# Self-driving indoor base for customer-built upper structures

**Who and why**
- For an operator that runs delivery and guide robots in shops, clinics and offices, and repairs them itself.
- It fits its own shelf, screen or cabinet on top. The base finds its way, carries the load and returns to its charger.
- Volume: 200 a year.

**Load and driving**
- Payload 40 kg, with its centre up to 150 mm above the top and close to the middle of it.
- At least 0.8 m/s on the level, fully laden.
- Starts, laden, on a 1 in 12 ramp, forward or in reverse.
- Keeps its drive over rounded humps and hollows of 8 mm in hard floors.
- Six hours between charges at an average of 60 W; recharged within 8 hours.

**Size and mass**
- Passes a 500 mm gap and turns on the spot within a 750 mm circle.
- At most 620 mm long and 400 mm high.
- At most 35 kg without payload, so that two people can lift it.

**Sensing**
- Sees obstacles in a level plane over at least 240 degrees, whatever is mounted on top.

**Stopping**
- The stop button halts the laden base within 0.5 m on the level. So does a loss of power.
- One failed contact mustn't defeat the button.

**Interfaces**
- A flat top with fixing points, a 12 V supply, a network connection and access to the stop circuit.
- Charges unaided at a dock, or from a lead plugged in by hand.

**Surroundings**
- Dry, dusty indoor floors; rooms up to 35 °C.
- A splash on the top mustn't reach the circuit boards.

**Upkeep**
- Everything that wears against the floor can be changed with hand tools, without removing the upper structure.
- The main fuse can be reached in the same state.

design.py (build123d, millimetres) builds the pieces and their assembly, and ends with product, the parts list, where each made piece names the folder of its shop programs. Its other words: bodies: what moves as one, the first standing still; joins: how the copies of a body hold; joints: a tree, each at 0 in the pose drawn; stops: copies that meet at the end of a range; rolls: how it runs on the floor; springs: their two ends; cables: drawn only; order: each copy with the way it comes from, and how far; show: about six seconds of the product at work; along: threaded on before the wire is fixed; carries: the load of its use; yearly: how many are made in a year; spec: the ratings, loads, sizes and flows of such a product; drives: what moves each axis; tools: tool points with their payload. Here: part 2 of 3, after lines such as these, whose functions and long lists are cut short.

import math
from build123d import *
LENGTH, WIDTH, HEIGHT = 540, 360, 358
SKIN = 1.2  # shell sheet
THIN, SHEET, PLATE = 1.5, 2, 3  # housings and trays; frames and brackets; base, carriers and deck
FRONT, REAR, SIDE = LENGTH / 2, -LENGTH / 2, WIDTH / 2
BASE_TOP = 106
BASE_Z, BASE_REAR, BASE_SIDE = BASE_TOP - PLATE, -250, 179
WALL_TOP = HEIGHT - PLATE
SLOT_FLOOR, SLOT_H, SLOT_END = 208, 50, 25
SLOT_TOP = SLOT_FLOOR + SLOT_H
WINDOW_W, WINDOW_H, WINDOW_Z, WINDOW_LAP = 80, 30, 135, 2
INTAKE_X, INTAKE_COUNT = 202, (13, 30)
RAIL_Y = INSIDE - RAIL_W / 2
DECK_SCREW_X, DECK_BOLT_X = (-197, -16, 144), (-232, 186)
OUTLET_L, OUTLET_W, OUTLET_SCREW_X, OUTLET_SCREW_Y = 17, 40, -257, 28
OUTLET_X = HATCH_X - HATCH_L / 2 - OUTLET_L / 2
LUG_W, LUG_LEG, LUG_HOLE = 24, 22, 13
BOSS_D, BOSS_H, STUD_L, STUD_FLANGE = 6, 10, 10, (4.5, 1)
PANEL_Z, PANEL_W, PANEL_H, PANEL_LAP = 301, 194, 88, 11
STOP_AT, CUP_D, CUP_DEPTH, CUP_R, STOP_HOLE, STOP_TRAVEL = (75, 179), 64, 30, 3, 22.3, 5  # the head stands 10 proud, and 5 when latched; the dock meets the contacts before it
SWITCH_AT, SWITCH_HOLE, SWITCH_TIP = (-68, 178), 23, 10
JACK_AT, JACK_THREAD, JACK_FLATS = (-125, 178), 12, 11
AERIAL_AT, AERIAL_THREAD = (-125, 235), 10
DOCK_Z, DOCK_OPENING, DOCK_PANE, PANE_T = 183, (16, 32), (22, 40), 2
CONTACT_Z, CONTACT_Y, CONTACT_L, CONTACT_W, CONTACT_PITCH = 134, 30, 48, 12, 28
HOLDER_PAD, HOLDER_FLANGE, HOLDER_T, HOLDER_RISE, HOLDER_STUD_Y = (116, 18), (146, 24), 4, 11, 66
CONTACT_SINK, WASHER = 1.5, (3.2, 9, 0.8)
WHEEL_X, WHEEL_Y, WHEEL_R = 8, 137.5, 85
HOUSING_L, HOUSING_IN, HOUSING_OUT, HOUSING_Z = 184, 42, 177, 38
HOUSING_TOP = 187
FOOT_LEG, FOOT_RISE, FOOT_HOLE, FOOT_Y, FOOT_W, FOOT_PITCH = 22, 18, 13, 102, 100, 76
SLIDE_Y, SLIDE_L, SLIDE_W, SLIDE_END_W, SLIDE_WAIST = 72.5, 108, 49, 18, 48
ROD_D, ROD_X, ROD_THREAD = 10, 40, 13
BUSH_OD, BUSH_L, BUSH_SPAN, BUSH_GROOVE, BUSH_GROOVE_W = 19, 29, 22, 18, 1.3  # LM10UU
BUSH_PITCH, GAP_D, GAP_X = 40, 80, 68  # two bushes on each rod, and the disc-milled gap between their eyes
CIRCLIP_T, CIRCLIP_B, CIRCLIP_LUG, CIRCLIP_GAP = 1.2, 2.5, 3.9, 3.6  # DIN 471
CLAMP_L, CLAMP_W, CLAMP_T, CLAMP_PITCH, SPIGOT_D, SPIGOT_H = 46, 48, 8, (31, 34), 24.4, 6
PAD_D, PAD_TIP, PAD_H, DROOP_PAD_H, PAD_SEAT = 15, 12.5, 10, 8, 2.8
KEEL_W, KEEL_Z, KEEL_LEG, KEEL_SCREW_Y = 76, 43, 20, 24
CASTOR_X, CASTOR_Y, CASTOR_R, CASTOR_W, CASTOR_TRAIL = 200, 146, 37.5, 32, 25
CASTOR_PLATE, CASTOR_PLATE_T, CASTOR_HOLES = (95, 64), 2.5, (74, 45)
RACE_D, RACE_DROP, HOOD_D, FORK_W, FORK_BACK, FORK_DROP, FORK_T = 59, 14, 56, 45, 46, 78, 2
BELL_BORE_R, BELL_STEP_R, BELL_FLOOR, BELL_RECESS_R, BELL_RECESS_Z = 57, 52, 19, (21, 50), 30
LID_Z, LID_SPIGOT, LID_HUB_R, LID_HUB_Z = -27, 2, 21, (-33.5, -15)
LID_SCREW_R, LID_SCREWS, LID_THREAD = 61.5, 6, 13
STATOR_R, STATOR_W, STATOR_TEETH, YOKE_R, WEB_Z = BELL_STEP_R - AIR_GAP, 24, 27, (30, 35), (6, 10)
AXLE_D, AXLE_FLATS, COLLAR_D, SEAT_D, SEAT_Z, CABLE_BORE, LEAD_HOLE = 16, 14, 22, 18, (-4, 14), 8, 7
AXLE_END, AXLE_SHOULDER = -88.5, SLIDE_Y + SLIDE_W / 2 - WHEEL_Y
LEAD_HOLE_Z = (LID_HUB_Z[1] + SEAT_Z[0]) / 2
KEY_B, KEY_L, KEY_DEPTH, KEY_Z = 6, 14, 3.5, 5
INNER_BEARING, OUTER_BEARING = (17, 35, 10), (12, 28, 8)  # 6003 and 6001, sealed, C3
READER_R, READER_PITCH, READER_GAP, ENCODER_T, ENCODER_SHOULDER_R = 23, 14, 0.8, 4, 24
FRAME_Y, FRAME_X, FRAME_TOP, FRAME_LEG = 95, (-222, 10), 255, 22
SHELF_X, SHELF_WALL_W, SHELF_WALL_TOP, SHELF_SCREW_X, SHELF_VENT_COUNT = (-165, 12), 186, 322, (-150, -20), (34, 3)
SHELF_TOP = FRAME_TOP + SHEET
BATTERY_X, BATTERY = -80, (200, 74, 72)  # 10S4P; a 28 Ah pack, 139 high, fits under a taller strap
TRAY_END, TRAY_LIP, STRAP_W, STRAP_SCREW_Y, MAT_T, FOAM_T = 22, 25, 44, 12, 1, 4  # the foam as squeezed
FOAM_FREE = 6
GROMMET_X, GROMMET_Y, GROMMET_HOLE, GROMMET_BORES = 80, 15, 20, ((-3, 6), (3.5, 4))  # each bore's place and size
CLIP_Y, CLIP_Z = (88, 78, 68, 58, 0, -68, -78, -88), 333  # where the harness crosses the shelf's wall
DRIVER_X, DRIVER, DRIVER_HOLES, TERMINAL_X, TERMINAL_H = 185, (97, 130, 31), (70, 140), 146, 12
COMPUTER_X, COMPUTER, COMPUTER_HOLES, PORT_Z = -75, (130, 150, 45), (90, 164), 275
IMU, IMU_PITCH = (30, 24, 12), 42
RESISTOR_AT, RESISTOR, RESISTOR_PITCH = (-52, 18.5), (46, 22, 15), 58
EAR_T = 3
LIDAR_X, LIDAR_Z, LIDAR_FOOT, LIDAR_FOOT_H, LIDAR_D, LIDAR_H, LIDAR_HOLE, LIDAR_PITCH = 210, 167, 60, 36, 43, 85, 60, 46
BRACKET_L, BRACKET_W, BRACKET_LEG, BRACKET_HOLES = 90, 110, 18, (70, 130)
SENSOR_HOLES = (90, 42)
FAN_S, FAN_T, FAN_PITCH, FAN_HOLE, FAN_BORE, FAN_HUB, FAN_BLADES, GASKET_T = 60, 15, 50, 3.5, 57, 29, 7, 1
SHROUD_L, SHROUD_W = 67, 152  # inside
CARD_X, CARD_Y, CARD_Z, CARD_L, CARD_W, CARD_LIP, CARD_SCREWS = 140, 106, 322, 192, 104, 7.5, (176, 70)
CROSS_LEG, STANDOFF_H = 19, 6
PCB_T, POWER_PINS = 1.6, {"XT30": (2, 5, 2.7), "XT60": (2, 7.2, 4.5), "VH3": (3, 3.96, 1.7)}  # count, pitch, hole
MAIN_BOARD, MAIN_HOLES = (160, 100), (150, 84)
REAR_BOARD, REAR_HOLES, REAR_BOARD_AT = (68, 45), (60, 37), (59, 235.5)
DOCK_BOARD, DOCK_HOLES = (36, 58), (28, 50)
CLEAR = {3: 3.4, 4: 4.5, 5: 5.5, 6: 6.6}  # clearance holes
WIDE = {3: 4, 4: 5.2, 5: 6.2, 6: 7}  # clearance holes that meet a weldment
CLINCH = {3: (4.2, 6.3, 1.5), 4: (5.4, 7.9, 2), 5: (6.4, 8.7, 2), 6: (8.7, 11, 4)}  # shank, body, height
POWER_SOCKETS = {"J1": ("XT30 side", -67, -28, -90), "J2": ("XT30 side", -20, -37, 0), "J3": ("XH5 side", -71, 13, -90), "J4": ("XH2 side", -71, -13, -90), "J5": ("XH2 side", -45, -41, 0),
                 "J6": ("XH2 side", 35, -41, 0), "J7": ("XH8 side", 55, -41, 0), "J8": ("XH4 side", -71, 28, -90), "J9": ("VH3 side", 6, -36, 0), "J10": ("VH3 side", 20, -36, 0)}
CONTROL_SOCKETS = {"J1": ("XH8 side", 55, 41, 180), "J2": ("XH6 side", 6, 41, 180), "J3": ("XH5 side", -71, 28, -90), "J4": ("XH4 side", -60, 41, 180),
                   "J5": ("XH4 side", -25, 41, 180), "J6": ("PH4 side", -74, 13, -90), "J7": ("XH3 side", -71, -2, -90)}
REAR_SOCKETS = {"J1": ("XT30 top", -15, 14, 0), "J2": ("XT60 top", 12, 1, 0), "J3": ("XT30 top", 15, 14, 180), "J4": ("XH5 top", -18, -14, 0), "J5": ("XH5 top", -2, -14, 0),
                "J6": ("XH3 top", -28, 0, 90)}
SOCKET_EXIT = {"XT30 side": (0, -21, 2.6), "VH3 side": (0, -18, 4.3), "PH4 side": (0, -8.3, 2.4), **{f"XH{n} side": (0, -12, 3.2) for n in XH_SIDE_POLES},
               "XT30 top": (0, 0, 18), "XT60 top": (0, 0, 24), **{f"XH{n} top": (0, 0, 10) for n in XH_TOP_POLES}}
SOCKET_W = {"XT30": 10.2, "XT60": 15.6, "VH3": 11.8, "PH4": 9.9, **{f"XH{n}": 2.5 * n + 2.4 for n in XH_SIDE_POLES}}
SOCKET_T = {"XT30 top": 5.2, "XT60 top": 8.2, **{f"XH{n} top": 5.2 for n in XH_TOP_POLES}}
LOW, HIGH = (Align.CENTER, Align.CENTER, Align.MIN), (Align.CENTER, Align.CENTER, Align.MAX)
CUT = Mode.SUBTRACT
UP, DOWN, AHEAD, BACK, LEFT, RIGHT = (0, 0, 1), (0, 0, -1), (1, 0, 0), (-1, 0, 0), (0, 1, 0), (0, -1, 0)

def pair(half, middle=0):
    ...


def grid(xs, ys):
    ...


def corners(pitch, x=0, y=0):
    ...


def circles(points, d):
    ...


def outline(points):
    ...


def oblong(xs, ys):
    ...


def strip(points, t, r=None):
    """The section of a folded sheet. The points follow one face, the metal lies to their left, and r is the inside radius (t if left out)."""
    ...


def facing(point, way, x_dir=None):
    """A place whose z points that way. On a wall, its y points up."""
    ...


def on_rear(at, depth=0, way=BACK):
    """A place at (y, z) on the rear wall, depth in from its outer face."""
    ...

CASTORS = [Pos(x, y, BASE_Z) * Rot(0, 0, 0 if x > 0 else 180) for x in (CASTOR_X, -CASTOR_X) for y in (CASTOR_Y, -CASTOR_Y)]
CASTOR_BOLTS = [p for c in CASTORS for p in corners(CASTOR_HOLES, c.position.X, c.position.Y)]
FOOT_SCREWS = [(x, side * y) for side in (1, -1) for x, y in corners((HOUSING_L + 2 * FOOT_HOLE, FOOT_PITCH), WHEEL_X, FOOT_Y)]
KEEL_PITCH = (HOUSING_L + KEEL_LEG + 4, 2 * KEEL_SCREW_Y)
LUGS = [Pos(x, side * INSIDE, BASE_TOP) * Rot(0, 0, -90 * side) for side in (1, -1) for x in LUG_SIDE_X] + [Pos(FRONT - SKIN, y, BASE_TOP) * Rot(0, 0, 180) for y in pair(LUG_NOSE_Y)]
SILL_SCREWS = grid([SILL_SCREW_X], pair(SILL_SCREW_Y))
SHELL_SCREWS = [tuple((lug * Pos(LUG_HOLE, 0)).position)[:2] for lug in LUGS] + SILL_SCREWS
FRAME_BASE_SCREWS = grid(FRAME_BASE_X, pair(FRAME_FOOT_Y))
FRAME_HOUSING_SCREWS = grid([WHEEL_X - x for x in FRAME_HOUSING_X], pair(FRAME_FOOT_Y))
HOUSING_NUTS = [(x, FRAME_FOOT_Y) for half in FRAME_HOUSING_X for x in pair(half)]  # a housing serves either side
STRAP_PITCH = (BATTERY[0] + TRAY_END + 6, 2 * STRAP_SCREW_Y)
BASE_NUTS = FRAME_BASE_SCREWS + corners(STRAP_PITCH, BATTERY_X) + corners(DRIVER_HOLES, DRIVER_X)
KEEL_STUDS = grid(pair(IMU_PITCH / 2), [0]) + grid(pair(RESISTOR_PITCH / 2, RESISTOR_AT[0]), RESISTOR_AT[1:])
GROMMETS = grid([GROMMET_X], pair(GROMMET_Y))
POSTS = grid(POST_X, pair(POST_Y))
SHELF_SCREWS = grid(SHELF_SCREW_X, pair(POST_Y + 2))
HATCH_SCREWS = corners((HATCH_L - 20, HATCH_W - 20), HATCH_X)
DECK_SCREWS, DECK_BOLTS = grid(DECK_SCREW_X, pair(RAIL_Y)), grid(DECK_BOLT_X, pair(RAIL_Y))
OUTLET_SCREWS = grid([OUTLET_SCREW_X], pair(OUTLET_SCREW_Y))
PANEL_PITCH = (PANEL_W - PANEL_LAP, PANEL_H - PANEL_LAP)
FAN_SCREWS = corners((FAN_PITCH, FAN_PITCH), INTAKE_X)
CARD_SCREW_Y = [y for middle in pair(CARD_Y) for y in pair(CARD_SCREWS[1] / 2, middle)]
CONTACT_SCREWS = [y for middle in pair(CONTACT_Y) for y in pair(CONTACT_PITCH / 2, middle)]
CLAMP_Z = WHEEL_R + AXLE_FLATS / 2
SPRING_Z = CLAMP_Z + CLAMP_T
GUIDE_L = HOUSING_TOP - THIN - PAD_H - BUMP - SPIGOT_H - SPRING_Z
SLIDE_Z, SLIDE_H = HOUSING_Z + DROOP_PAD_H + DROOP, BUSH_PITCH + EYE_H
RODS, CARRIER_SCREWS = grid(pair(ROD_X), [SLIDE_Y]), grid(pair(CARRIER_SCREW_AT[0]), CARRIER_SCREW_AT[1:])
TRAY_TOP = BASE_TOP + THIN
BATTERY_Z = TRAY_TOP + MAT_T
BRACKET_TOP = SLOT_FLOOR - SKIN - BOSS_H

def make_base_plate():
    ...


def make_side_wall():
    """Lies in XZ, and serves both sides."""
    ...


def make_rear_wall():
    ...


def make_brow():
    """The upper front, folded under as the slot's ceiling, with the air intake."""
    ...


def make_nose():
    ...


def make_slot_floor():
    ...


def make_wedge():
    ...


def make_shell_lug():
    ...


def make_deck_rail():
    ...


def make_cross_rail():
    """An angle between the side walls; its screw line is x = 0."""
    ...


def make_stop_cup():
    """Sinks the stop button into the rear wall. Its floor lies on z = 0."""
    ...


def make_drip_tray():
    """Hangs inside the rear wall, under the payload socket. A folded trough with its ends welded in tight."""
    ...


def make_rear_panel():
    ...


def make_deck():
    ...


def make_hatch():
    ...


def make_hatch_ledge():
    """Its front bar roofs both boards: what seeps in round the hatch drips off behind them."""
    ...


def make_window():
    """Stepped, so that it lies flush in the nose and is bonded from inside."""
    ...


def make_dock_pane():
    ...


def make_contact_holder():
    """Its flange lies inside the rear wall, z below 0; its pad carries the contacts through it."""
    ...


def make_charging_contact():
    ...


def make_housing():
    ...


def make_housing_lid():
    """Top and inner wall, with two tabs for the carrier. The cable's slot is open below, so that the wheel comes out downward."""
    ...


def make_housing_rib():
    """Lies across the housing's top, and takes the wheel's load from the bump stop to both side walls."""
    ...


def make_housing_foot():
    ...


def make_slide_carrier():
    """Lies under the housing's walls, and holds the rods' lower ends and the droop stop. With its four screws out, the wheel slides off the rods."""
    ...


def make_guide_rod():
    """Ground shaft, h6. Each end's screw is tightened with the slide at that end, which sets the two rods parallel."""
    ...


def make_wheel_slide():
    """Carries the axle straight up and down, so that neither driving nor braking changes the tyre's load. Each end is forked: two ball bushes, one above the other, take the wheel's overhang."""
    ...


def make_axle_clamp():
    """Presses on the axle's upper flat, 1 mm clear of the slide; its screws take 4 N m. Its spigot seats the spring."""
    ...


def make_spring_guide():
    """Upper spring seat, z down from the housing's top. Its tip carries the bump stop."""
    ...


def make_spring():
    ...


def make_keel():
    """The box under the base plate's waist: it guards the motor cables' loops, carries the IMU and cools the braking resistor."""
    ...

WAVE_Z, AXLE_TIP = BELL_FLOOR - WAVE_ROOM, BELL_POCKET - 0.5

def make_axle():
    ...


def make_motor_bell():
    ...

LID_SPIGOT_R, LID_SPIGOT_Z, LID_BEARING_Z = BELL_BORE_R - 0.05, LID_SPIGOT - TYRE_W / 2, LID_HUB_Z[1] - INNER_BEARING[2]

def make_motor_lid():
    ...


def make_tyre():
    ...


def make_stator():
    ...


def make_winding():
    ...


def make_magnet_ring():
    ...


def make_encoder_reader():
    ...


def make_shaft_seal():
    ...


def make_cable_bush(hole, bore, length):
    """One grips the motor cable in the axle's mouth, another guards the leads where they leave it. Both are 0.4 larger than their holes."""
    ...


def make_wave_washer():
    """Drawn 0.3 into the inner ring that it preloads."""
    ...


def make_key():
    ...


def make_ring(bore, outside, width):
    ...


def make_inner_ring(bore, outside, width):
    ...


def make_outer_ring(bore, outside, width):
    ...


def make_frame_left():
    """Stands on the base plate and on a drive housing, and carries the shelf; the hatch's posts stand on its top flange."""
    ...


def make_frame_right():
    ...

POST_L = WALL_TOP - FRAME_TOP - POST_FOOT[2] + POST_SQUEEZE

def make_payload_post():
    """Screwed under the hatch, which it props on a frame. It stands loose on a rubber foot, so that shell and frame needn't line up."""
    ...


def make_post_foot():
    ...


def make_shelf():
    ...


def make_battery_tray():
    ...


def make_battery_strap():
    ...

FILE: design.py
def make_battery_mat():
    """Insulates the pack from the tray and from the screw tips in it."""
    with BuildPart() as mat:
        Box(BATTERY[0] - 4, BATTERY[1] - 4, MAT_T, align=LOW)
    return mat.part


def make_foam_pad():
    """Drawn free; the strap squeezes it by a third."""
    with BuildPart() as pad:
        Box(BATTERY[0] - 40, STRAP_W - 4, FOAM_FREE, align=HIGH)
    return pad.part


def make_lidar_bracket():
    half, top = BRACKET_W / 2, BRACKET_TOP - LIDAR_Z - SHEET
    side = [(-half - BRACKET_LEG, top), (-half, top), (-half, -SHEET)]
    with BuildPart() as bracket:
        extrude(Plane.YZ * strip(side + [(-y, z) for y, z in side[::-1]], SHEET), amount=BRACKET_L / 2, both=True)
        with Locations(*corners(BRACKET_HOLES), *corners((LIDAR_PITCH, LIDAR_PITCH))):
            Hole(CLEAR[3] / 2)
    return bracket.part


def make_fan_shroud():
    """Covers the whole intake, so that the fan draws outside air only. It lies on four bosses at z = 0."""
    skirt = 0.2 - BOSS_H
    with BuildPart() as shroud:
        for plane, span, width in ((Plane.XZ, SHROUD_L, SHROUD_W), (Plane.YZ, SHROUD_W, SHROUD_L)):
            extrude(plane * strip([(-span / 2, skirt), *grid(pair(span / 2), [0]), (span / 2, skirt)], THIN), amount=width / 2 - THIN, both=True)
        Hole(FAN_BORE / 2)
        with GridLocations(FAN_PITCH, FAN_PITCH, 2, 2):
            Hole(WIDE[3] / 2)
    return shroud.part


def make_card_tray():
    half = CARD_W / 2
    with BuildPart() as tray:
        extrude(Plane.YZ * strip([(-half, CARD_LIP), (-half, 0), (half, 0), (half, CARD_LIP)], THIN), amount=CARD_L / 2, both=True)
        for pitch, d in ((CARD_SCREWS, WIDE[3]), (MAIN_HOLES, CLINCH[3][0])):
            with GridLocations(*pitch, 2, 2):
                Hole(d / 2)
    return tray.part


def make_board(size, holes, sockets={}):
    with BuildPart() as board:
        with BuildSketch():
            Rectangle(*size)
            add(circles(corners(holes), 3.2), mode=CUT)
        extrude(amount=PCB_T)
        for kind, x, y, turn in sockets.values():
            if kind.split()[0] in POWER_PINS:
                count, pitch, d = POWER_PINS[kind.split()[0]]
                with Locations(Pos(x, y) * Rot(0, 0, turn)), GridLocations(pitch, 0, count, 1):
                    Hole(d / 2)
    return board.part


def make_power_board():
    return make_board(MAIN_BOARD, MAIN_HOLES, POWER_SOCKETS)


def make_control_board():
    return make_board(MAIN_BOARD, MAIN_HOLES)


def make_rear_board():
    return make_board(REAR_BOARD, REAR_HOLES, REAR_SOCKETS)


def make_dock_board():
    return make_board(DOCK_BOARD, DOCK_HOLES)


# ---------------------------------------------------------------- bought units
CASTOR_AXLE = (-CASTOR_TRAIL, 0, CASTOR_R - BASE_Z)


def make_castor_plate():
    with BuildPart() as plate:
        with BuildSketch():
            RectangleRounded(*CASTOR_PLATE, 6)
            add(circles(corners(CASTOR_HOLES), CLEAR[6]), mode=CUT)
        extrude(amount=-CASTOR_PLATE_T)
        Cylinder(RACE_D / 2, RACE_DROP, align=HIGH)  # the cover of the double ball race
        Cylinder(5, RACE_DROP + 4.4, align=HIGH)  # king pin, riveted under the fork
        with Locations((0, 0, -RACE_DROP - 4.3)):
            Cylinder(9, 3, align=HIGH)
    return plate.part


def make_castor_fork():
    crown = -RACE_DROP - 2 * FORK_T
    with BuildPart() as fork:
        with BuildSketch(Plane.XY.offset(-RACE_DROP - FORK_T)):
            add(oblong((-FORK_BACK, 0), pair(FORK_W / 2)))
        extrude(amount=RACE_DROP + FORK_T - FORK_DROP)
        with Locations((0, 0, -RACE_DROP - 0.1)):
            Cylinder(HOOD_D / 2, FORK_DROP - RACE_DROP - 0.1, align=HIGH)
        with BuildSketch(Plane.XY.offset(crown)):
            Circle(HOOD_D / 2 - FORK_T)
            add(oblong((-FORK_BACK, 0), pair(FORK_W / 2 - FORK_T)))
        extrude(amount=-FORK_DROP, mode=CUT)
        extrude(Plane.XZ * outline([(HOOD_D / 2, -22), (-17, -FORK_DROP), (HOOD_D / 2, -FORK_DROP)]), amount=HOOD_D, both=True, mode=CUT)
        Hole(5.1)
        with Locations(Location(CASTOR_AXLE, (90, 0, 0))):  # axle bolt
            Cylinder(4, FORK_W)
            with Locations(*[(0, 0, z) for z in pair(FORK_W / 2 + 3.5)]):
                Cylinder(6, 7)
    return fork.part


def make_castor_wheel():
    with BuildPart() as wheel:
        with Locations(Location(CASTOR_AXLE, (90, 0, 0))):
            Torus(CASTOR_R - CASTOR_W / 2, CASTOR_W / 2)
            Cylinder(CASTOR_R - CASTOR_W / 2, CASTOR_W - 0.4)
            Cylinder(7, FORK_W - 2 * FORK_T - 0.4)
            Hole(4.05)
    return wheel.part


LIDAR_PORTS, LIDAR_PORT_Z, PORT_L = (0, 14), 18, 8


def make_lidar():
    with BuildPart() as lidar:
        with BuildSketch():
            RectangleRounded(LIDAR_FOOT, LIDAR_FOOT, 4)
        extrude(amount=LIDAR_FOOT_H)
        Cylinder(LIDAR_HOLE / 2 - 1.5, SLOT_FLOOR - LIDAR_Z - 1, align=LOW)
        Cylinder(LIDAR_D / 2, LIDAR_H, align=LOW)
        fillet(lidar.edges().group_by(Axis.Z)[-1], 1)
        with Locations((0, 0, LIDAR_FOOT_H + 6)):  # the mirror turns in here
            Cylinder(LIDAR_D / 2 - 2, LIDAR_H - LIDAR_FOOT_H - 8, align=LOW, mode=CUT)
            Cylinder(3.05, 10, align=HIGH, mode=CUT)
        with Locations((0, 0, LIDAR_FOOT_H - 4)):
            Cylinder(10.2, 6.2, align=LOW, mode=CUT)
        Cylinder(1, LIDAR_FOOT_H, align=LOW, mode=CUT)  # breather
        extrude(Plane.YZ.offset(-LIDAR_FOOT / 2) * circles(grid(LIDAR_PORTS, [LIDAR_PORT_Z]), 10), amount=-PORT_L)
        extrude(circles(corners((LIDAR_PITCH, LIDAR_PITCH)), 3), amount=8, mode=CUT)
    return lidar.part


def make_lidar_mirror():
    r, low = LIDAR_D / 2 - 3, LIDAR_FOOT_H + 6.2
    with BuildPart() as mirror_:
        with Locations((0, 0, low)):
            Cylinder(r, LIDAR_H - low - 2.2, align=LOW)
            Cylinder(3, 10, align=HIGH)
        with Locations((0, 0, low - 10)):  # the scan motor's rotor
            Cylinder(10, 5.8, align=LOW)
        extrude(Plane.XZ * outline([(r, low + 4), (r, LIDAR_H), (r - LIDAR_H + low + 4, LIDAR_H)]), amount=r, both=True, mode=CUT)
    return mirror_.part


SENSOR_BACK, SENSOR_PORT = 12, (-31.5, 13)


def make_depth_sensor():
    """Its board lies on z = 0 and it looks along +z."""
    with BuildPart() as sensor:
        Box(SENSOR_HOLES[0] + 8, SENSOR_HOLES[1] + 8, PCB_T, align=HIGH)
        Box(WINDOW_W - 10, WINDOW_H - 6, 6, align=LOW)
        Box(WINDOW_W - 4, SENSOR_HOLES[1] - 4, SENSOR_BACK, align=HIGH)
        extrude(circles(grid((-22, 0, 22), [0]), 12), amount=7.5)
        with GridLocations(*SENSOR_HOLES, 2, 2):
            Hole(CLEAR[3] / 2)
    return sensor.part


def make_battery():
    with BuildPart() as battery:
        Box(*BATTERY, align=LOW)
        fillet(battery.edges(), 3)
    return battery.part


DRIVER_TERMINALS = {"resistor": 56, "supply": 39, "left brake": 24, "left motor": 12, "right motor": -12, "right brake": -24, "bus": -39}  # a motor's plug has two entries: its phases loop through to the brake relays


def make_servo_driver():
    with BuildPart() as driver:
        Box(DRIVER[0], DRIVER_HOLES[1] + 10, EAR_T, align=LOW)
        Box(*DRIVER, align=LOW)
        with Locations(*[(10, 10 * k, DRIVER[2]) for k in range(-5, 6)]):  # cooling ribs
            Box(70, 6, 5, align=HIGH, mode=CUT)
        with Locations(*[(TERMINAL_X - DRIVER_X, y, DRIVER[2]) for y in DRIVER_TERMINALS.values()]):  # keyed plugs
            Box(12, 12, TERMINAL_H, align=LOW)
        with GridLocations(*DRIVER_HOLES, 2, 2):
            Hole(CLEAR[4] / 2)
    return driver.part


COMPUTER_PORTS = {"supply": 55, "lidar": 15, "payload": -8, "control": -40, "aerial": -60}


def make_computer():
    with BuildPart() as computer:
        Box(COMPUTER[0], COMPUTER_HOLES[1] + 12, EAR_T, align=LOW)
        Box(*COMPUTER, align=LOW)
        with Locations(*[(0, 10 * k, COMPUTER[2]) for k in range(-6, 7)]):  # cooling ribs
            Box(COMPUTER[0], 6, 8, align=HIGH, mode=CUT)
        with Locations(*[(-COMPUTER[0] / 2, y, PORT_Z - SHELF_TOP) for y in COMPUTER_PORTS.values()]):  # plugs
            Box(2 * PORT_L, 14, 12)
        with GridLocations(*COMPUTER_HOLES, 2, 2):
            Hole(CLEAR[4] / 2)
    return computer.part


def make_eared_box(size, pitch):
    """IMU and braking resistor."""
    with BuildPart() as box:
        Box(pitch + 8, 10, EAR_T, align=LOW)
        Box(*size, align=LOW)
        chamfer(box.edges().filter_by(Axis.X).group_by(Axis.Z)[-1], 2)
        with GridLocations(pitch, 0, 2, 1):
            Hole(CLEAR[3] / 2)
    return box.part


OUTLET_DEPTH = 22


def make_payload_socket():
    with BuildPart() as socket:
        Box(OUTLET_L - 0.6, OUTLET_W - 0.6, OUTLET_DEPTH, align=HIGH)
        Box(OUTLET_L - 4, OUTLET_W - 4, 9, align=HIGH, mode=CUT)
        with Locations((0, 0, -9)):
            with GridLocations(4.2, 4.2, 2, 7):
                Box(1.2, 1.2, 6, align=LOW)
        with Locations(*[(x - OUTLET_X, y - math.copysign(2, y), -PLATE) for x, y in OUTLET_SCREWS]):
            Box(10, 14, 5, align=HIGH)
        with Locations(*[(x - OUTLET_X, y) for x, y in OUTLET_SCREWS]):
            Hole(3 / 2)
    return socket.part


def make_fan_frame():
    with BuildPart() as frame:
        with BuildSketch():
            RectangleRounded(FAN_S, FAN_S, 4)
            Circle(FAN_BORE / 2, mode=CUT)
            add(circles(corners((FAN_PITCH, FAN_PITCH)), FAN_HOLE), mode=CUT)
        extrude(amount=FAN_T)
        with BuildSketch(Plane.XY.offset(FAN_T)):
            Circle(FAN_HUB / 2)
            with PolarLocations((FAN_BORE + FAN_HUB) / 4, 3, start_angle=90):
                Rectangle((FAN_BORE - FAN_HUB) / 2 + 2, 4)
        extrude(amount=-2.4)
    return frame.part


def make_fan_gasket():
    """Seals and damps the fan. Drawn free; the screws squeeze it by a sixth."""
    with BuildPart() as gasket:
        with BuildSketch():
            RectangleRounded(FAN_S, FAN_S, 4)
            Circle(FAN_BORE / 2, mode=CUT)
            add(circles(corners((FAN_PITCH, FAN_PITCH)), FAN_HOLE), mode=CUT)
        extrude(amount=-1.2 * GASKET_T)
    return gasket.part


def make_fan_rotor():
    with BuildPart() as rotor:
        with Locations((0, 0, 1)):
            Cylinder(FAN_HUB / 2, FAN_T - 3.7, align=LOW)
        with Locations((0, 0, FAN_T / 2 - 1)):
            with PolarLocations((FAN_BORE + FAN_HUB) / 4 - 2, FAN_BLADES):
                Box((FAN_BORE - FAN_HUB) / 2 + 1, 11, 1, rotation=(45, 0, 0))
    return rotor.part


STOP_COLLAR, STOP_COLLAR_H, STOP_NECK, STOP_DEPTH = 29.5, 11, 13, 47


def make_stop_body():
    with BuildPart() as body:
        Cylinder(STOP_COLLAR / 2, STOP_COLLAR_H, align=LOW)
        fillet(body.edges().group_by(Axis.Z)[-1], 1.2)
        Cylinder(11, STOP_NECK, align=HIGH)
        with Locations((0, 0, STOP_COLLAR_H)):
            Cylinder(9.15, 2 * STOP_TRAVEL + 2, mode=CUT)
    return body.part


def make_stop_head():
    with BuildPart() as head:
        with Locations((0, 0, 20)):
            Cylinder(15, 19, align=LOW)
        fillet(head.edges().group_by(Axis.Z)[-1], 9.5)
        fillet(head.edges().group_by(Axis.Z)[0], 1.5)
        with Locations((0, 0, STOP_COLLAR_H - 1)):
            Cylinder(9, 12, align=LOW)
    return head.part


def make_stop_contacts():
    with BuildPart() as contacts:
        with Locations((0, 0, -STOP_NECK)):
            Box(STOP_COLLAR, STOP_COLLAR, 6, align=HIGH)
            with GridLocations(10, 0, 2, 1):
                Box(9.7, 38, STOP_DEPTH - STOP_NECK, align=HIGH)
    return contacts.part


SWITCH_DEPTH, SWITCH_TAB, SWITCH_BALL = 17, 8, 19.2


def make_switch_body():
    r = SWITCH_HOLE / 2 - 0.15
    wing = [(r - 1, -SKIN), (r + 0.15, -SKIN), (r + 0.9, -2.9), (r - 0.2, 1 - SWITCH_DEPTH), (r - 1, 1 - SWITCH_DEPTH)]
    with BuildPart() as body:
        Cylinder(13, 2.2, align=LOW)
        fillet(body.edges().group_by(Axis.Z)[-1], 1.1)
        Cylinder(r, SWITCH_DEPTH, align=HIGH)
        for side in (1, -1):
            extrude(Plane.XZ * outline([(side * x, z) for x, z in wing]), amount=2.5, both=True)
        Sphere(SWITCH_BALL / 2 + 0.2, mode=CUT)
        with Locations(*[(0, y, -SWITCH_DEPTH) for y in pair(3.5)]):
            Box(6.3, 0.8, SWITCH_TAB, align=HIGH)
    return body.part


def make_switch_rocker():
    r = SWITCH_BALL / 2
    with BuildPart() as rocker:
        with Locations(Rot(SWITCH_TIP, 0, 0)):
            Sphere(r)
            with Locations((0, 0, -r / 2)):
                Box(2 * r, 2 * r, r, align=HIGH, mode=CUT)
            for side, align in ((1, Align.MIN), (-1, Align.MAX)):
                with Locations(Location((0, 0, 2), (side * SWITCH_TIP, 0, 0))):
                    Box(3 * r, 3 * r, 2 * r, align=(Align.CENTER, align, Align.MIN), mode=CUT)
    return rocker.part


NECK_L, JACK_NECK, JACK_TAG = 11.5, 14, 4.5


def make_charge_socket():
    with BuildPart() as socket:
        Cylinder(JACK_THREAD / 2, JACK_NECK, align=HIGH)
        Box(JACK_THREAD, JACK_FLATS, 2 * JACK_NECK, mode=Mode.INTERSECT)
        Cylinder(6.9, 2, align=LOW)
        chamfer(socket.edges().group_by(Axis.Z)[-1], 0.5)
        with Locations((0, 0, -8)):  # takes a 5.5 x 2.5 barrel plug
            Cylinder(3.15, 10, align=LOW, mode=CUT)
            Cylinder(1.25, 9, align=LOW)
        with Locations(*[(0, y, -JACK_NECK) for y in (0, -4)]):
            Box(2.2, 0.4, JACK_TAG, align=HIGH)
    return socket.part


def make_aerial():
    with BuildPart() as aerial:
        Cylinder(16, 4.5, align=LOW)
        fillet(aerial.edges().group_by(Axis.Z)[-1], 2.5)
        Cylinder(AERIAL_THREAD / 2, NECK_L, align=HIGH)
    return aerial.part


def make_connector(kind):
    """A keyed board socket with its plug in it."""
    width, (_, reach, rise) = SOCKET_W[kind.split()[0]], SOCKET_EXIT[kind]
    with BuildPart() as connector:
        if reach:
            extrude(oblong(pair(width / 2), (0.75 * reach, 2)), amount=2 * rise)
            extrude(Plane.XY.offset(0.6) * oblong(pair(width / 2 - 0.7), (reach, 0)), amount=2 * rise - 1.2)
        else:
            Box(width, SOCKET_T[kind], 0.7 * rise, align=LOW)
            Box(width - 1.4, SOCKET_T[kind] - 1.2, rise, align=LOW)
    return connector.part


RING_T, RING_BARREL, RING_REACH = 0.75, 3.3, 15


def make_ring_terminal():
    """Its wire leaves along -y."""
    with BuildPart() as terminal:
        with BuildSketch():
            Circle(2.85)
            add(oblong(pair(1.4), (-5, 0)))
            Circle(1.6, mode=CUT)
        extrude(amount=RING_T)
        extrude(Plane.XZ.offset(4.2) * circles([(0, RING_BARREL / 2)], RING_BARREL), amount=1)
        extrude(Plane.XZ.offset(5) * circles([(0, RING_BARREL / 2)], RING_BARREL + 1), amount=RING_REACH - 5)
    return terminal.part


def make_cable_clip():
    """Pushed over a sheet's edge, which lies on z = 0 along y; its barbs bite, and its loop opens for the cable."""
    rise = CLIP_Z - SHELF_WALL_TOP - 0.3
    with BuildPart() as clip:
        with BuildSketch(Plane.YZ):
            add(oblong(pair(3), (-6, rise)))
            with Locations((0, rise)):
                Circle(4.7)
                Circle(3.6, mode=CUT)
        extrude(amount=3, both=True)
        Box(SHEET - 0.06, 10, 10, align=HIGH, mode=CUT)
    return clip.part


# ---------------------------------------------------------------- standard parts
def make_screw(d, length, head):
    """head: "cap" ISO 4762, "button" ISO 7380, "sunk" ISO 10642."""
    key = {3: 2, 4: 2.5, 5: 3, 6: 4}[d]
    with BuildPart() as screw:
        Cylinder(d / 2, length, align=HIGH)
        chamfer(screw.edges().group_by(Axis.Z)[0], 0.1 * d)
        if head == "cap":
            top, key = d, {3: 2.5, 4: 3, 5: 4, 6: 5}[d]
            Cylinder({3: 5.5, 4: 7, 5: 8.5, 6: 10}[d] / 2, top, align=LOW)
            chamfer(screw.edges().group_by(Axis.Z)[-1], 0.1 * d)
        elif head == "button":
            top, r = 0.55 * d, {3: 5.7, 4: 7.6, 5: 9.5, 6: 10.5}[d] / 2
            with BuildSketch(Plane.XZ):
                with BuildLine():
                    Polyline((0.42 * d, top), (0, top), (0, 0), (r, 0), (r, 0.08 * d))
                    RadiusArc((r, 0.08 * d), (0.42 * d, top), -r)
                make_face()
            revolve(axis=Axis.Z)
        else:
            top = 0
            Cone(d / 2, 1.12 * d, 0.62 * d, align=HIGH)
        with BuildSketch(Plane.XY.offset(top)):
            RegularPolygon(key / 2, 6, major_radius=False)
        extrude(amount=-0.4 * d, mode=CUT)
    return screw.part


def make_nut(d, flats, height):
    with BuildPart() as nut:
        with BuildSketch():
            RegularPolygon(flats / 2, 6, major_radius=False)
        extrude(amount=height)
        Hole(d / 2)
    return nut.part


def make_lock_nut(d, flats, height, overall):
    with BuildPart() as nut:
        add(make_nut(d, flats, height))
        with Locations((0, 0, height)):
            Cone(0.47 * flats, 0.4 * flats, overall - height, align=LOW)
        Hole(d / 2)
    return nut.part


def make_clinch_nut(d):
    shank, body, height = CLINCH[d]
    with BuildPart() as nut:
        Cylinder(body / 2, height, align=LOW)
        Cylinder(shank / 2, 0.9, align=HIGH)
        Hole(d / 2)
    return nut.part


def make_clinch_stud():
    with BuildPart() as stud:
        Cylinder(3 / 2, 10, align=LOW)
        chamfer(stud.edges().group_by(Axis.Z)[-1], 0.3)
    return stud.part


def make_weld_boss():
    with BuildPart() as boss:
        Cylinder(BOSS_D / 2, BOSS_H, align=LOW)
        with Locations((0, 0, BOSS_H)):
            Cylinder(3 / 2, BOSS_H - 2, align=HIGH, mode=CUT)
    return boss.part


def make_weld_stud():
    with BuildPart() as stud:
        Cylinder(STUD_FLANGE[0] / 2, STUD_FLANGE[1], align=LOW)
        Cylinder(3 / 2, STUD_L, align=LOW)
        chamfer(stud.edges().group_by(Axis.Z)[-1], 0.3)
    return stud.part


def make_ball_bush():
    """Its middle lies on z = 0."""
    with BuildPart() as bush:
        Cylinder(BUSH_OD / 2, BUSH_L)
        chamfer(bush.edges().filter_by(GeomType.CIRCLE), 0.4)
        with Locations(*[(0, 0, z) for z in pair((BUSH_SPAN - BUSH_GROOVE_W) / 2)]):
            Cylinder(BUSH_OD, BUSH_GROOVE_W, mode=CUT)
            Cylinder(BUSH_GROOVE / 2, BUSH_GROOVE_W)
        Hole(ROD_D / 2 + 0.02)
    return bush.part


def make_circlip():
    r = BUSH_GROOVE / 2
    with BuildPart() as ring:
        with BuildSketch():
            with Locations((0, 0.2 * CIRCLIP_B)):
                Circle(r + 0.8 * CIRCLIP_B)
            add(oblong(pair(CIRCLIP_GAP / 2 + CIRCLIP_LUG), (-r - CIRCLIP_LUG, 0)))
            Circle(r + CIRCLIP_LUG, mode=Mode.INTERSECT)
            Circle(r, mode=CUT)
            add(oblong(pair(CIRCLIP_GAP / 2), (-BUSH_OD, 0)), mode=CUT)
            add(circles(grid(pair((CIRCLIP_GAP + CIRCLIP_LUG) / 2), [-r - 1.2]), 2), mode=CUT)  # for the pliers
        extrude(amount=CIRCLIP_T)
    return ring.part


def make_stop_pad(height):
    with BuildPart() as pad:
        Cone(PAD_D / 2, PAD_TIP / 2, height, align=LOW)
        Hole(3.3 / 2)
        with Locations((0, 0, PAD_SEAT)):
            Cylinder(3.4, height, align=LOW, mode=CUT)
    return pad.part


def make_grommet():
    """Slit, so that it goes round cables that have their plugs on. It grips them."""
    r = GROMMET_HOLE / 2
    with BuildPart() as grommet:
        revolve(Plane.XZ * outline([(0, 2), (r + 2.5, 2), (r + 2.5, 0), (r, 0), (r, -PLATE), (r + 0.8, -PLATE), (r - 1, -PLATE - 3), (0, -PLATE - 3)]), axis=Axis.Z)
        for y, d in GROMMET_BORES:
            with Locations((0, y)):
                Hole(d / 2)
    return grommet.part


# Screws by their job: thread, length, head. Those in a metal thread that has no lock nut go in with medium thread locker.
SCREWS = {"Castor bolt": (6, 10, "button"), "Housing screw": (6, 10, "button"), "Rod screw": (5, 12, "button"), "Carrier screw": (5, 8, "button"), "Clamp screw": (6, 25, "cap"),
          "Guide screw": (5, 14, "button"), "Pad screw": (3, 6, "cap"), "Bump screw": (3, 10, "cap"), "Lid screw": (4, 16, "sunk"), "Reader screw": (3, 5, "cap"), "Keel screw": (3, 5, "button"),
          "Shell screw": (4, 8, "button"), "Frame screw": (4, 6, "button"), "Post screw": (4, 12, "sunk"), "Base screw": (4, 8, "button"), "Fan screw": (3, 25, "cap"),
          "Unit screw": (4, 8, "cap"), "Board screw": (3, 6, "button"), "Lidar screw": (3, 8, "button"), "Tray screw": (3, 5, "button"), "Panel screw": (3, 5, "button"),
          "Contact screw": (3, 25, "sunk"), "Deck screw": (3, 6, "sunk"), "Socket screw": (3, 8, "sunk"), "Deck bolt": (4, 8, "cap"), "Hatch screw": (4, 8, "sunk")}
# Clinch nuts by their job: thread, and the sheets that they are pressed into, with the count in each
CLINCH_NUTS = {"Base nut": (4, ["Base plate-1"], 12), "Foot nut": (6, ["Base plate-1"], 8), "Castor nut": (6, ["Base plate-1"], 16), "Panel nut": (3, ["Rear wall-1"], 4), "Sill nut": (4, ["Rear wall-1"], 2),
               "Lug nut": (4, [f"Shell lug-{n}" for n in range(1, 7)], 1), "Deck nut": (4, ["Deck rail-1", "Deck rail-2"], 2), "Rail nut": (3, ["Cross rail-1", "Cross rail-2"], 4),
               "Hatch nut": (4, ["Hatch ledge-1"], 4), "Housing nut": (4, ["Housing lid-1", "Housing lid-2"], 4), "Carrier nut": (5, ["Housing lid-1", "Housing lid-2"], 2),
               "Frame nut": (4, ["Frame right-1", "Frame left-1"] * 2, 1), "Shelf nut": (4, ["Shelf-1"], 4)}

# ---------------------------------------------------------------- places; of each pair the left one is first
SIDES = (1, -1)
MODULES = [Pos(WHEEL_X, 0, 0), Pos(WHEEL_X, 0, 0) * Rot(0, 0, 180)]
HUBS = [m * facing((0, WHEEL_Y, WHEEL_R), LEFT) for m in MODULES]
STRUTS = [Pos(WHEEL_X, side * SLIDE_Y, 0) for side in SIDES]

BUSHES = [m * Pos(x, y, z) for m in MODULES for x, y in RODS for z in pair(BUSH_PITCH / 2, SLIDE_Z + SLIDE_H / 2)]
GUIDES = [s * facing((0, 0, HOUSING_TOP - THIN), DOWN) for s in STRUTS]
PADS = [p for s, g in zip(STRUTS, GUIDES) for p in (s * Pos(0, 0, HOUSING_Z), g * Pos(0, 0, GUIDE_L))]
READERS = [h * Pos(0, -READER_R, WEB_Z[1]) for h in HUBS]
CARDS = [Pos(CARD_X, side * CARD_Y, CARD_Z) for side in SIDES]
POWER_BOARD, CONTROL_BOARD = [c * Pos(0, 0, STANDOFF_H) for c in CARDS]
REAR_BOARD_PLACE = on_rear(REAR_BOARD_AT, SKIN + BOSS_H, AHEAD)
DOCK_BOARD_PLACE = on_rear((0, DOCK_Z), SKIN + BOSS_H + PCB_T)
DOCK_SOCKET = on_rear((0, DOCK_Z), SKIN + BOSS_H + PCB_T, AHEAD)
SENSOR = facing((FRONT - SKIN - BOSS_H, 0, WINDOW_Z), AHEAD)
LIDAR = Pos(LIDAR_X, 0, LIDAR_Z)
STOP = on_rear(STOP_AT, CUP_DEPTH - SKIN)
HOLDER = on_rear((0, CONTACT_Z), SKIN)
CONTACT_TOP = HOLDER_RISE - CONTACT_SINK + PLATE
SHROUD = Pos(INTAKE_X, 0, SLOT_TOP + SKIN + BOSS_H)
FAN = SHROUD * Pos(0, 0, THIN + GASKET_T)
KEEL_FLOOR = Pos(WHEEL_X, 0, KEEL_Z + THIN)
BOSSES = ([facing((x, y, SLOT_FLOOR - SKIN), DOWN) for x, y in corners(BRACKET_HOLES, LIDAR_X)] + [facing((FRONT - SKIN, *at), BACK) for at in corners(SENSOR_HOLES, 0, WINDOW_Z)]
          + [on_rear(at, SKIN, AHEAD) for at in corners(REAR_HOLES, *REAR_BOARD_AT) + corners(DOCK_HOLES, 0, DOCK_Z)] + [Pos(x, y, SLOT_TOP + SKIN) for x, y in FAN_SCREWS])
CROSS_RAILS = [Pos(CARD_X, 0, CARD_Z) * Rot(0, 0, turn) * Pos(CARD_SCREWS[0] / 2, 0, 0) for turn in (0, 180)]
NUT_M3 = (3, 5.5, 2.4)
HOLDER_WASHERS = [HOLDER * facing((y, 0, -HOLDER_T), DOWN) for y in (*pair(HOLDER_STUD_Y), *CONTACT_SCREWS[::3])]
TERMINALS = [on_rear((y, CONTACT_Z), SKIN + HOLDER_T + NUT_M3[2], AHEAD) for y in CONTACT_SCREWS[1:3]]  # each between two nuts, so that no plastic lies in its grip
BOARD_SOCKETS = (("Power board", POWER_BOARD, POWER_SOCKETS), ("Control board", CONTROL_BOARD, CONTROL_SOCKETS), ("Rear board", REAR_BOARD_PLACE, REAR_SOCKETS))
SOCKETS = [(board, ref, kind, place * Pos(x, y, PCB_T) * Rot(0, 0, turn)) for board, place, table in BOARD_SOCKETS for ref, (kind, x, y, turn) in table.items()] + [("Dock board", "J1", "XH4 top", DOCK_SOCKET)]


def spots(points, z, way=UP):
    return [facing((x, y, z), way) for x, y in points]


def sockets(kind):
    return [place for _, _, k, place in SOCKETS if k == kind]


if __name__ == "__main__":
    def copies_of(piece, places):
        return [place * piece for place in places]

    def screws(name, places):
        return copies_of(make_screw(*SCREWS[name]), places)

    def nuts(name, places):
        return copies_of(make_clinch_nut(CLINCH_NUTS[name][0]), places)

    assembly = Compound(children=[
        Pos(0, 0, BASE_Z) * make_base_plate(),  # Base plate-1
        *nuts("Base nut", spots(BASE_NUTS, BASE_Z, DOWN)),  # Base nut
        *nuts("Foot nut", spots(FOOT_SCREWS, BASE_Z, DOWN)),  # Foot nut
        *copies_of(make_side_wall(), [Pos(0, side * (SIDE - SKIN / 2), 0) for side in SIDES]),  # Side wall
        Pos() * make_rear_wall(),  # Rear wall-1
        Pos() * make_brow(),  # Brow-1
        Pos() * make_nose(),  # Nose-1
        Pos(0, 0, SLOT_FLOOR - SKIN) * make_slot_floor(),  # Slot floor-1
        Pos(0, 0, SLOT_FLOOR) * make_wedge(),  # Wedge-1
        *copies_of(make_shell_lug(), LUGS),  # Shell lug
        *copies_of(make_deck_rail(), [Pos(0, side * RAIL_Y, WALL_TOP) for side in SIDES]),  # Deck rail
        *copies_of(make_cross_rail(), CROSS_RAILS),  # Cross rail
        on_rear(STOP_AT, CUP_DEPTH) * make_stop_cup(),  # Stop cup-1
        Pos() * make_drip_tray(),  # Drip tray-1
        *copies_of(make_weld_boss(), BOSSES),  # Weld boss
        *copies_of(make_weld_stud(), [on_rear((y, CONTACT_Z), SKIN, AHEAD) for y in pair(HOLDER_STUD_Y)]),  # Holder stud
        *nuts("Panel nut", [on_rear(at, SKIN, AHEAD) for at in corners(PANEL_PITCH, 0, PANEL_Z)]),  # Panel nut
        *nuts("Sill nut", spots(SILL_SCREWS, BASE_TOP + SKIN)),  # Sill nut
        *nuts("Lug nut", [lug * Pos(LUG_HOLE, 0, SHEET) for lug in LUGS]),  # Lug nut
        *nuts("Deck nut", spots([(x, side * RAIL_Y) for side in SIDES for x in DECK_BOLT_X], WALL_TOP - PLATE, DOWN)),  # Deck nut
        *nuts("Rail nut", [rail * p for rail in CROSS_RAILS for p in spots(grid([0], CARD_SCREW_Y), -THIN, DOWN)]),  # Rail nut
        *nuts("Hatch nut", spots(HATCH_SCREWS, WALL_TOP - SHEET, DOWN)),  # Hatch nut
        *screws("Shell screw", spots(SHELL_SCREWS, BASE_Z, DOWN)),  # Shell screw
        facing((FRONT - SKIN, 0, WINDOW_Z), AHEAD) * make_window(),  # Window-1
        on_rear((0, DOCK_Z), SKIN, AHEAD) * make_dock_pane(),  # Dock pane-1
        on_rear((0, PANEL_Z)) * make_rear_panel(),  # Rear panel-1
        *screws("Panel screw", [on_rear(at, -SKIN) for at in corners(PANEL_PITCH, 0, PANEL_Z)]),  # Panel screw
        Pos(0, 0, HEIGHT) * make_deck(),  # Deck-1
        Pos(0, 0, WALL_TOP) * make_hatch_ledge(),  # Hatch ledge-1
        Pos(0, 0, HEIGHT) * make_hatch(),  # Hatch-1
        Pos(OUTLET_X, 0, HEIGHT) * make_payload_socket(),  # Payload socket-1
        *screws("Deck screw", spots(DECK_SCREWS, HEIGHT)),  # Deck screw
        *screws("Socket screw", spots(OUTLET_SCREWS, HEIGHT)),  # Socket screw
        *screws("Deck bolt", spots(DECK_BOLTS, HEIGHT)),  # Deck bolt
        *screws("Hatch screw", spots(HATCH_SCREWS, HEIGHT)),  # Hatch screw
        *copies_of(make_payload_post(), spots(POSTS, WALL_TOP - POST_L)),  # Payload post
        *copies_of(make_post_foot(), spots(POSTS, WALL_TOP - POST_L)),  # Post foot
        *screws("Post screw", spots(POSTS, HEIGHT)),  # Post screw

        *copies_of(make_castor_plate(), CASTORS),  # Castor plate
        *copies_of(make_castor_fork(), CASTORS),  # Castor fork
        *copies_of(make_castor_wheel(), CASTORS),  # Castor wheel
        *nuts("Castor nut", spots(CASTOR_BOLTS, BASE_TOP)),  # Castor nut
        *screws("Castor bolt", spots(CASTOR_BOLTS, BASE_Z - CASTOR_PLATE_T, DOWN)),  # Castor bolt

        *copies_of(make_housing(), MODULES),  # Housing
        *copies_of(make_housing_lid(), MODULES),  # Housing lid
        *copies_of(make_housing_rib(), [m * Pos(0, 0, HOUSING_TOP) for m in MODULES]),  # Housing rib
        *copies_of(make_housing_foot(), [m * Pos(0, FOOT_Y, BASE_TOP) * Rot(0, 0, turn) * Pos(HOUSING_L / 2, 0, 0) for m in MODULES for turn in (0, 180)]),  # Housing foot
        *nuts("Housing nut", [m * p for m in MODULES for p in spots(HOUSING_NUTS, HOUSING_TOP - THIN, DOWN)]),  # Housing nut
        *screws("Housing screw", spots(FOOT_SCREWS, BASE_TOP + SHEET)),  # Housing screw
        *copies_of(make_slide_carrier(), [m * Pos(0, 0, HOUSING_Z) for m in MODULES]),  # Slide carrier
        *nuts("Carrier nut", [m * p for m in MODULES for p in spots(CARRIER_SCREWS, HOUSING_Z + THIN)]),  # Carrier nut
        *screws("Carrier screw", [m * p for m in MODULES for p in spots(CARRIER_SCREWS, HOUSING_Z - PLATE, DOWN)]),  # Carrier screw
        *copies_of(make_guide_rod(), [m * p for m in MODULES for p in spots(RODS, HOUSING_Z)]),  # Guide rod
        *screws("Rod screw", [m * p for m in MODULES for p in spots(RODS, HOUSING_TOP) + spots(RODS, HOUSING_Z - PLATE, DOWN)]),  # Rod screw
        *copies_of(make_wheel_slide(), [s * Pos(0, 0, SLIDE_Z) for s in STRUTS]),  # Wheel slide
        *copies_of(make_ball_bush(), BUSHES),  # Ball bush
        *copies_of(make_circlip(), [b * Pos(0, 0, z - CIRCLIP_T / 2) for b in BUSHES for z in pair((BUSH_SPAN - BUSH_GROOVE_W) / 2)]),  # Circlip
        *copies_of(make_axle_clamp(), [s * Pos(0, 0, CLAMP_Z) for s in STRUTS]),  # Axle clamp
        *screws("Clamp screw", [s * p for s in STRUTS for p in spots(corners(CLAMP_PITCH), SPRING_Z)]),  # Clamp screw
        *copies_of(make_spring(), [s * Pos(0, 0, SPRING_Z) for s in STRUTS]),  # Spring
        *copies_of(make_spring_guide(), GUIDES),  # Spring guide
        *screws("Guide screw", [s * Pos(0, 0, HOUSING_TOP + THIN) for s in STRUTS]),  # Guide screw
        *copies_of(make_stop_pad(DROOP_PAD_H), PADS[::2]),  # Droop pad
        *copies_of(make_stop_pad(PAD_H), PADS[1::2]),  # Bump pad
        *screws("Pad screw", [p * Pos(0, 0, PAD_SEAT) for p in PADS[::2]]),  # Pad screw
        *screws("Bump screw", [p * Pos(0, 0, PAD_SEAT) for p in PADS[1::2]]),  # Bump screw

        *copies_of(make_axle(), HUBS),  # Axle
        *copies_of(make_key(), [h * facing((0, SEAT_D / 2 - KEY_DEPTH, KEY_Z), LEFT, UP) for h in HUBS]),  # Stator key
        *copies_of(make_cable_bush(CABLE_BORE, 6, 12), [h * Pos(0, 0, AXLE_END) for h in HUBS]),  # Cable bush
        *copies_of(make_cable_bush(LEAD_HOLE, 5.8, 7.5), [h * facing((0, COLLAR_D / 2, LEAD_HOLE_Z), RIGHT) for h in HUBS]),  # Lead bush
        *copies_of(make_stator(), HUBS),  # Stator
        *copies_of(make_winding(), HUBS),  # Winding
        *copies_of(make_encoder_reader(), READERS),  # Encoder reader
        *screws("Reader screw", [r * Pos(x, 0, PCB_T) for r in READERS for x in pair(READER_PITCH / 2)]),  # Reader screw
        *copies_of(make_inner_ring(*INNER_BEARING), [h * Pos(0, 0, LID_BEARING_Z) for h in HUBS]),  # Lid bearing inner ring
        *copies_of(make_outer_ring(*INNER_BEARING), [h * Pos(0, 0, LID_BEARING_Z) for h in HUBS]),  # Lid bearing outer ring
        *copies_of(make_inner_ring(*OUTER_BEARING), [h * Pos(0, 0, BELL_FLOOR) for h in HUBS]),  # Bell bearing inner ring
        *copies_of(make_outer_ring(*OUTER_BEARING), [h * Pos(0, 0, BELL_FLOOR) for h in HUBS]),  # Bell bearing outer ring
        *copies_of(make_wave_washer(), [h * Pos(0, 0, WAVE_Z) for h in HUBS]),  # Wave washer
        *copies_of(make_shaft_seal(), [h * Pos(0, 0, LID_HUB_Z[0]) for h in HUBS]),  # Shaft seal
        *copies_of(make_motor_bell(), HUBS),  # Motor bell
        *copies_of(make_magnet_ring(), HUBS),  # Magnet ring
        *copies_of(make_ring(2 * BELL_RECESS_R[0] + 0.1, 2 * READER_R + 6, ENCODER_T), [h * Pos(0, 0, BELL_FLOOR) for h in HUBS]),  # Encoder ring
        *copies_of(make_tyre(), HUBS),  # Tyre
        *copies_of(make_motor_lid(), HUBS),  # Motor lid
        *screws("Lid screw", [h * facing((0, 0, LID_Z), DOWN) * p for h in HUBS for p in PolarLocations(LID_SCREW_R, LID_SCREWS)]),  # Lid screw

        Pos(WHEEL_X, 0, 0) * make_keel(),  # Keel-1
        *copies_of(make_clinch_stud(), [KEEL_FLOOR * p for p in spots(KEEL_STUDS, -THIN)]),  # Keel stud
        *screws("Keel screw", spots(corners(KEEL_PITCH, WHEEL_X), BASE_Z - THIN, DOWN)),  # Keel screw
        KEEL_FLOOR * make_eared_box(IMU, IMU_PITCH),  # IMU-1
        KEEL_FLOOR * Pos(*RESISTOR_AT) * make_eared_box(RESISTOR, RESISTOR_PITCH),  # Braking resistor-1
        *copies_of(make_lock_nut(*NUT_M3, 4), [KEEL_FLOOR * p for p in spots(KEEL_STUDS, EAR_T)]),  # Keel nut
        *copies_of(make_grommet(), [Pos(x, y, BASE_TOP) * Rot(0, 0, 180 * (y < 0)) for x, y in GROMMETS]),  # Grommet
        Pos(BATTERY_X, 0, BASE_TOP) * make_battery_tray(),  # Battery tray-1
        Pos(BATTERY_X, 0, TRAY_TOP) * make_battery_mat(),  # Battery mat-1
        Pos(BATTERY_X, 0, BATTERY_Z) * make_battery(),  # Battery-1
        Pos(BATTERY_X, 0, TRAY_TOP) * make_battery_strap(),  # Battery strap-1
        Pos(BATTERY_X, 0, BATTERY_Z + BATTERY[2] + FOAM_T) * make_foam_pad(),  # Foam pad-1
        *screws("Base screw", spots(corners(STRAP_PITCH, BATTERY_X), TRAY_TOP + THIN) + spots(FRAME_BASE_SCREWS, BASE_TOP + SHEET)),  # Base screw
        Pos(DRIVER_X, 0, BASE_TOP) * make_servo_driver(),  # Servo driver-1
        Pos() * make_frame_left(),  # Frame left-1
        Pos() * make_frame_right(),  # Frame right-1
        *nuts("Frame nut", spots(SHELF_SCREWS, FRAME_TOP - SHEET, DOWN)),  # Frame nut
        *screws("Frame screw", spots(FRAME_HOUSING_SCREWS, HOUSING_TOP + SHEET) + spots(SHELF_SCREWS, SHELF_TOP)),  # Frame screw
        Pos(0, 0, FRAME_TOP) * make_shelf(),  # Shelf-1
        *nuts("Shelf nut", spots(corners(COMPUTER_HOLES, COMPUTER_X), FRAME_TOP, DOWN)),  # Shelf nut
        *copies_of(make_cable_clip(), spots(grid([SHELF_X[1] - SHEET / 2], CLIP_Y), SHELF_WALL_TOP)),  # Cable clip
        Pos(COMPUTER_X, 0, SHELF_TOP) * make_computer(),  # Computer-1
        *screws("Unit screw", spots(corners(DRIVER_HOLES, DRIVER_X), BASE_TOP + EAR_T) + spots(corners(COMPUTER_HOLES, COMPUTER_X), SHELF_TOP + EAR_T)),  # Unit screw

        LIDAR * make_lidar_bracket(),  # Lidar bracket-1
        LIDAR * make_lidar(),  # Lidar-1
        LIDAR * make_lidar_mirror(),  # Lidar mirror-1
        *screws("Lidar screw", spots(corners((LIDAR_PITCH, LIDAR_PITCH), LIDAR_X), LIDAR_Z - SHEET, DOWN) + [b * Pos(0, 0, BOSS_H + SHEET) for b in BOSSES[:4]]),  # Lidar screw
        SENSOR * make_depth_sensor(),  # Depth sensor-1
        SHROUD * make_fan_shroud(),  # Fan shroud-1
        FAN * make_fan_gasket(),  # Fan gasket-1
        FAN * make_fan_frame(),  # Fan frame-1
        FAN * make_fan_rotor(),  # Fan rotor-1
        *screws("Fan screw", spots(FAN_SCREWS, FAN.position.Z + FAN_T)),  # Fan screw
        *copies_of(make_card_tray(), CARDS),  # Card tray
        *copies_of(make_ring(3, CLINCH[3][0], STANDOFF_H), [c * p for c in CARDS for p in spots(corners(MAIN_HOLES), 0)]),  # Standoff
        *screws("Tray screw", [c * p for c in CARDS for p in spots(corners(CARD_SCREWS), THIN)]),  # Tray screw
        POWER_BOARD * make_power_board(),  # Power board-1
        CONTROL_BOARD * make_control_board(),  # Control board-1
        REAR_BOARD_PLACE * make_rear_board(),  # Rear board-1
        DOCK_BOARD_PLACE * make_dock_board(),  # Dock board-1
        *screws("Board screw", [b * Pos(0, 0, BOSS_H + PCB_T) for b in BOSSES[4:16]] + [c * p for c in CARDS for p in spots(corners(MAIN_HOLES), STANDOFF_H + PCB_T)]),  # Board screw
        *copies_of(make_connector("XT30 side"), sockets("XT30 side")),  # XT30 side connector
        *copies_of(make_connector("XT30 top"), sockets("XT30 top")),  # XT30 top connector
        *copies_of(make_connector("XT60 top"), sockets("XT60 top")),  # XT60 top connector
        *copies_of(make_connector("XH2 side"), sockets("XH2 side")),  # XH2 side connector
        *copies_of(make_connector("XH3 side"), sockets("XH3 side")),  # XH3 side connector
        *copies_of(make_connector("XH4 side"), sockets("XH4 side")),  # XH4 side connector
        *copies_of(make_connector("XH5 side"), sockets("XH5 side")),  # XH5 side connector
        *copies_of(make_connector("XH6 side"), sockets("XH6 side")),  # XH6 side connector
        *copies_of(make_connector("XH8 side"), sockets("XH8 side")),  # XH8 side connector
        *copies_of(make_connector("PH4 side"), sockets("PH4 side")),  # PH4 side connector
        *copies_of(make_connector("VH3 side"), sockets("VH3 side")),  # VH3 side connector
        *copies_of(make_connector("XH5 top"), sockets("XH5 top")),  # XH5 top connector
        *copies_of(make_connector("XH3 top"), sockets("XH3 top")),  # XH3 top connector
        *copies_of(make_connector("XH4 top"), sockets("XH4 top")),  # XH4 top connector
        HOLDER * make_contact_holder(),  # Contact holder-1
        *copies_of(make_charging_contact(), [HOLDER * Pos(y, 0, CONTACT_TOP) for y in pair(CONTACT_Y)]),  # Charging contact
        *screws("Contact screw", [HOLDER * Pos(y, 0, CONTACT_TOP) for y in CONTACT_SCREWS]),  # Contact screw
        *copies_of(make_ring(*WASHER), HOLDER_WASHERS),  # Holder washer
        *copies_of(make_lock_nut(*NUT_M3, 4), [w * Pos(0, 0, WASHER[2]) for w in HOLDER_WASHERS]),  # Lock nut
        *copies_of(make_ring_terminal(), TERMINALS),  # Ring terminal
        *copies_of(make_nut(*NUT_M3), [t * Pos(0, 0, z) for z in (-NUT_M3[2], RING_T) for t in TERMINALS]),  # Terminal nut
        STOP * make_stop_body(),  # Stop button body-1
        STOP * make_stop_head(),  # Stop button head-1
        STOP * Pos(0, 0, -SKIN - 6) * make_ring(22, 29, 6),  # Stop button nut-1
        STOP * make_stop_contacts(),  # Stop button contacts-1
        on_rear(SWITCH_AT) * make_switch_body(),  # Main switch body-1
        on_rear(SWITCH_AT) * make_switch_rocker(),  # Main switch rocker-1
        on_rear(JACK_AT) * make_charge_socket(),  # Charge socket-1
        on_rear(JACK_AT, SKIN, AHEAD) * make_nut(JACK_THREAD, 14, 4.3),  # Charge socket nut-1
        on_rear(AERIAL_AT) * make_aerial(),  # Aerial-1
        on_rear(AERIAL_AT, SKIN, AHEAD) * make_nut(AERIAL_THREAD, 14, 3),  # Aerial nut-1
    ])


# ---------------------------------------------------------------- the product
def named(name, *numbers):
    return [f"{name}-{n}" for n in numbers]


def run(name, count, block=0):
    """The copies of one block of that size: run("Lid screw", 6, 1) is Lid screw-7 to -12."""
    return named(name, *range(block * count + 1, (block + 1) * count + 1))


def made(name, material, finish, **more):
    return {name: {"folder": name.lower().replace(" ", "_"), "material": material, "finish": finish, **more}}


def bought(name, what, material, finish, grams, **more):
    return {name: {"bought": what, "material": material, "finish": finish, "grams": grams, **more}}


def thread(male, d, pitch, start, end):
    return {"male": male, "d": d, "pitch": pitch, "from": list(start), "to": list(end)}


def put(copies, way=None, travel=40, **more):
    return {"put": [copies] if isinstance(copies, str) else copies, **({"from": list(way), "travel": travel} if way else {}), **more}


def group(name, *steps):
    return {"group": name, "steps": list(steps)}


def point(place, *offset):
    return tuple(round(v, 2) for v in (place * Pos(*offset)).position)


def plug(board, ref):
    """Where the cable leaves a connector."""
    kind, place = next((k, p) for b, r, k, p in SOCKETS if (b, r) == (board + " board", ref))
    return point(place, *SOCKET_EXIT[kind])


def cable(d, colour, start, *moves, on="chassis", first=None):
    """A cable laid in straights, with bends of a little over three diameters. A move gives the next corner; None keeps a coordinate. first: the body that carries its first straight."""
    way = [Vector(start)]
    for move in moves:
        way.append(Vector(*[old if new is None else new for old, new in zip(way[-1], move)]))
    heads = [(b - a).normalized() for a, b in zip(way, way[1:])]
    through = [(way[0], heads[0])]
    for corner, a, b in zip(way[1:], heads, heads[1:]):
        lead = 3.3 * d * math.tan(math.radians(a.get_angle(b)) / 2)
        through += [(corner - a * lead, a), (corner + b * lead, b)] if lead > 0.1 else [(corner, a)]
    through.append((way[-1], heads[-1]))
    if first:
        del through[2]  # from there to its second bend it hangs free
    return {"d": d, "finish": colour + " plastic", "through": [[first if first and k < 2 else on, [round(v, 2) for v in p], [round(v, 3) for v in head]] for k, (p, head) in enumerate(through)]}


PAYLOAD = 40
WHITE, BLACK, ANODISED, ZINC = "white paint", "#2a2a2c paint", "#2a2a2c anodised aluminium", "zinc steel"
DC01, S235, AL_SHEET, AL_BAR = "steel DC01", "mild steel S235", "aluminium 5052-H32", "aluminium 6061-T6"
CASTOR = "swivel castor, top plate 95 x 64, 75 x 32 polyurethane, double ball race, 60 kg"
MOTOR = "frameless outrunner motor 114 x 28, 27 slots, 30 poles, Hall sensors, 36 V 150 W, 1.25 ohm, 5 N m rated, 12 N m peak"
ENCODER = "magnetic encoder ring and reader, bore 42, 1024 lines"
LIDAR_UNIT = "scanning lidar with motor, 270 degrees, 25 m, 905 nm, 15 Hz, 12 V 4 W"
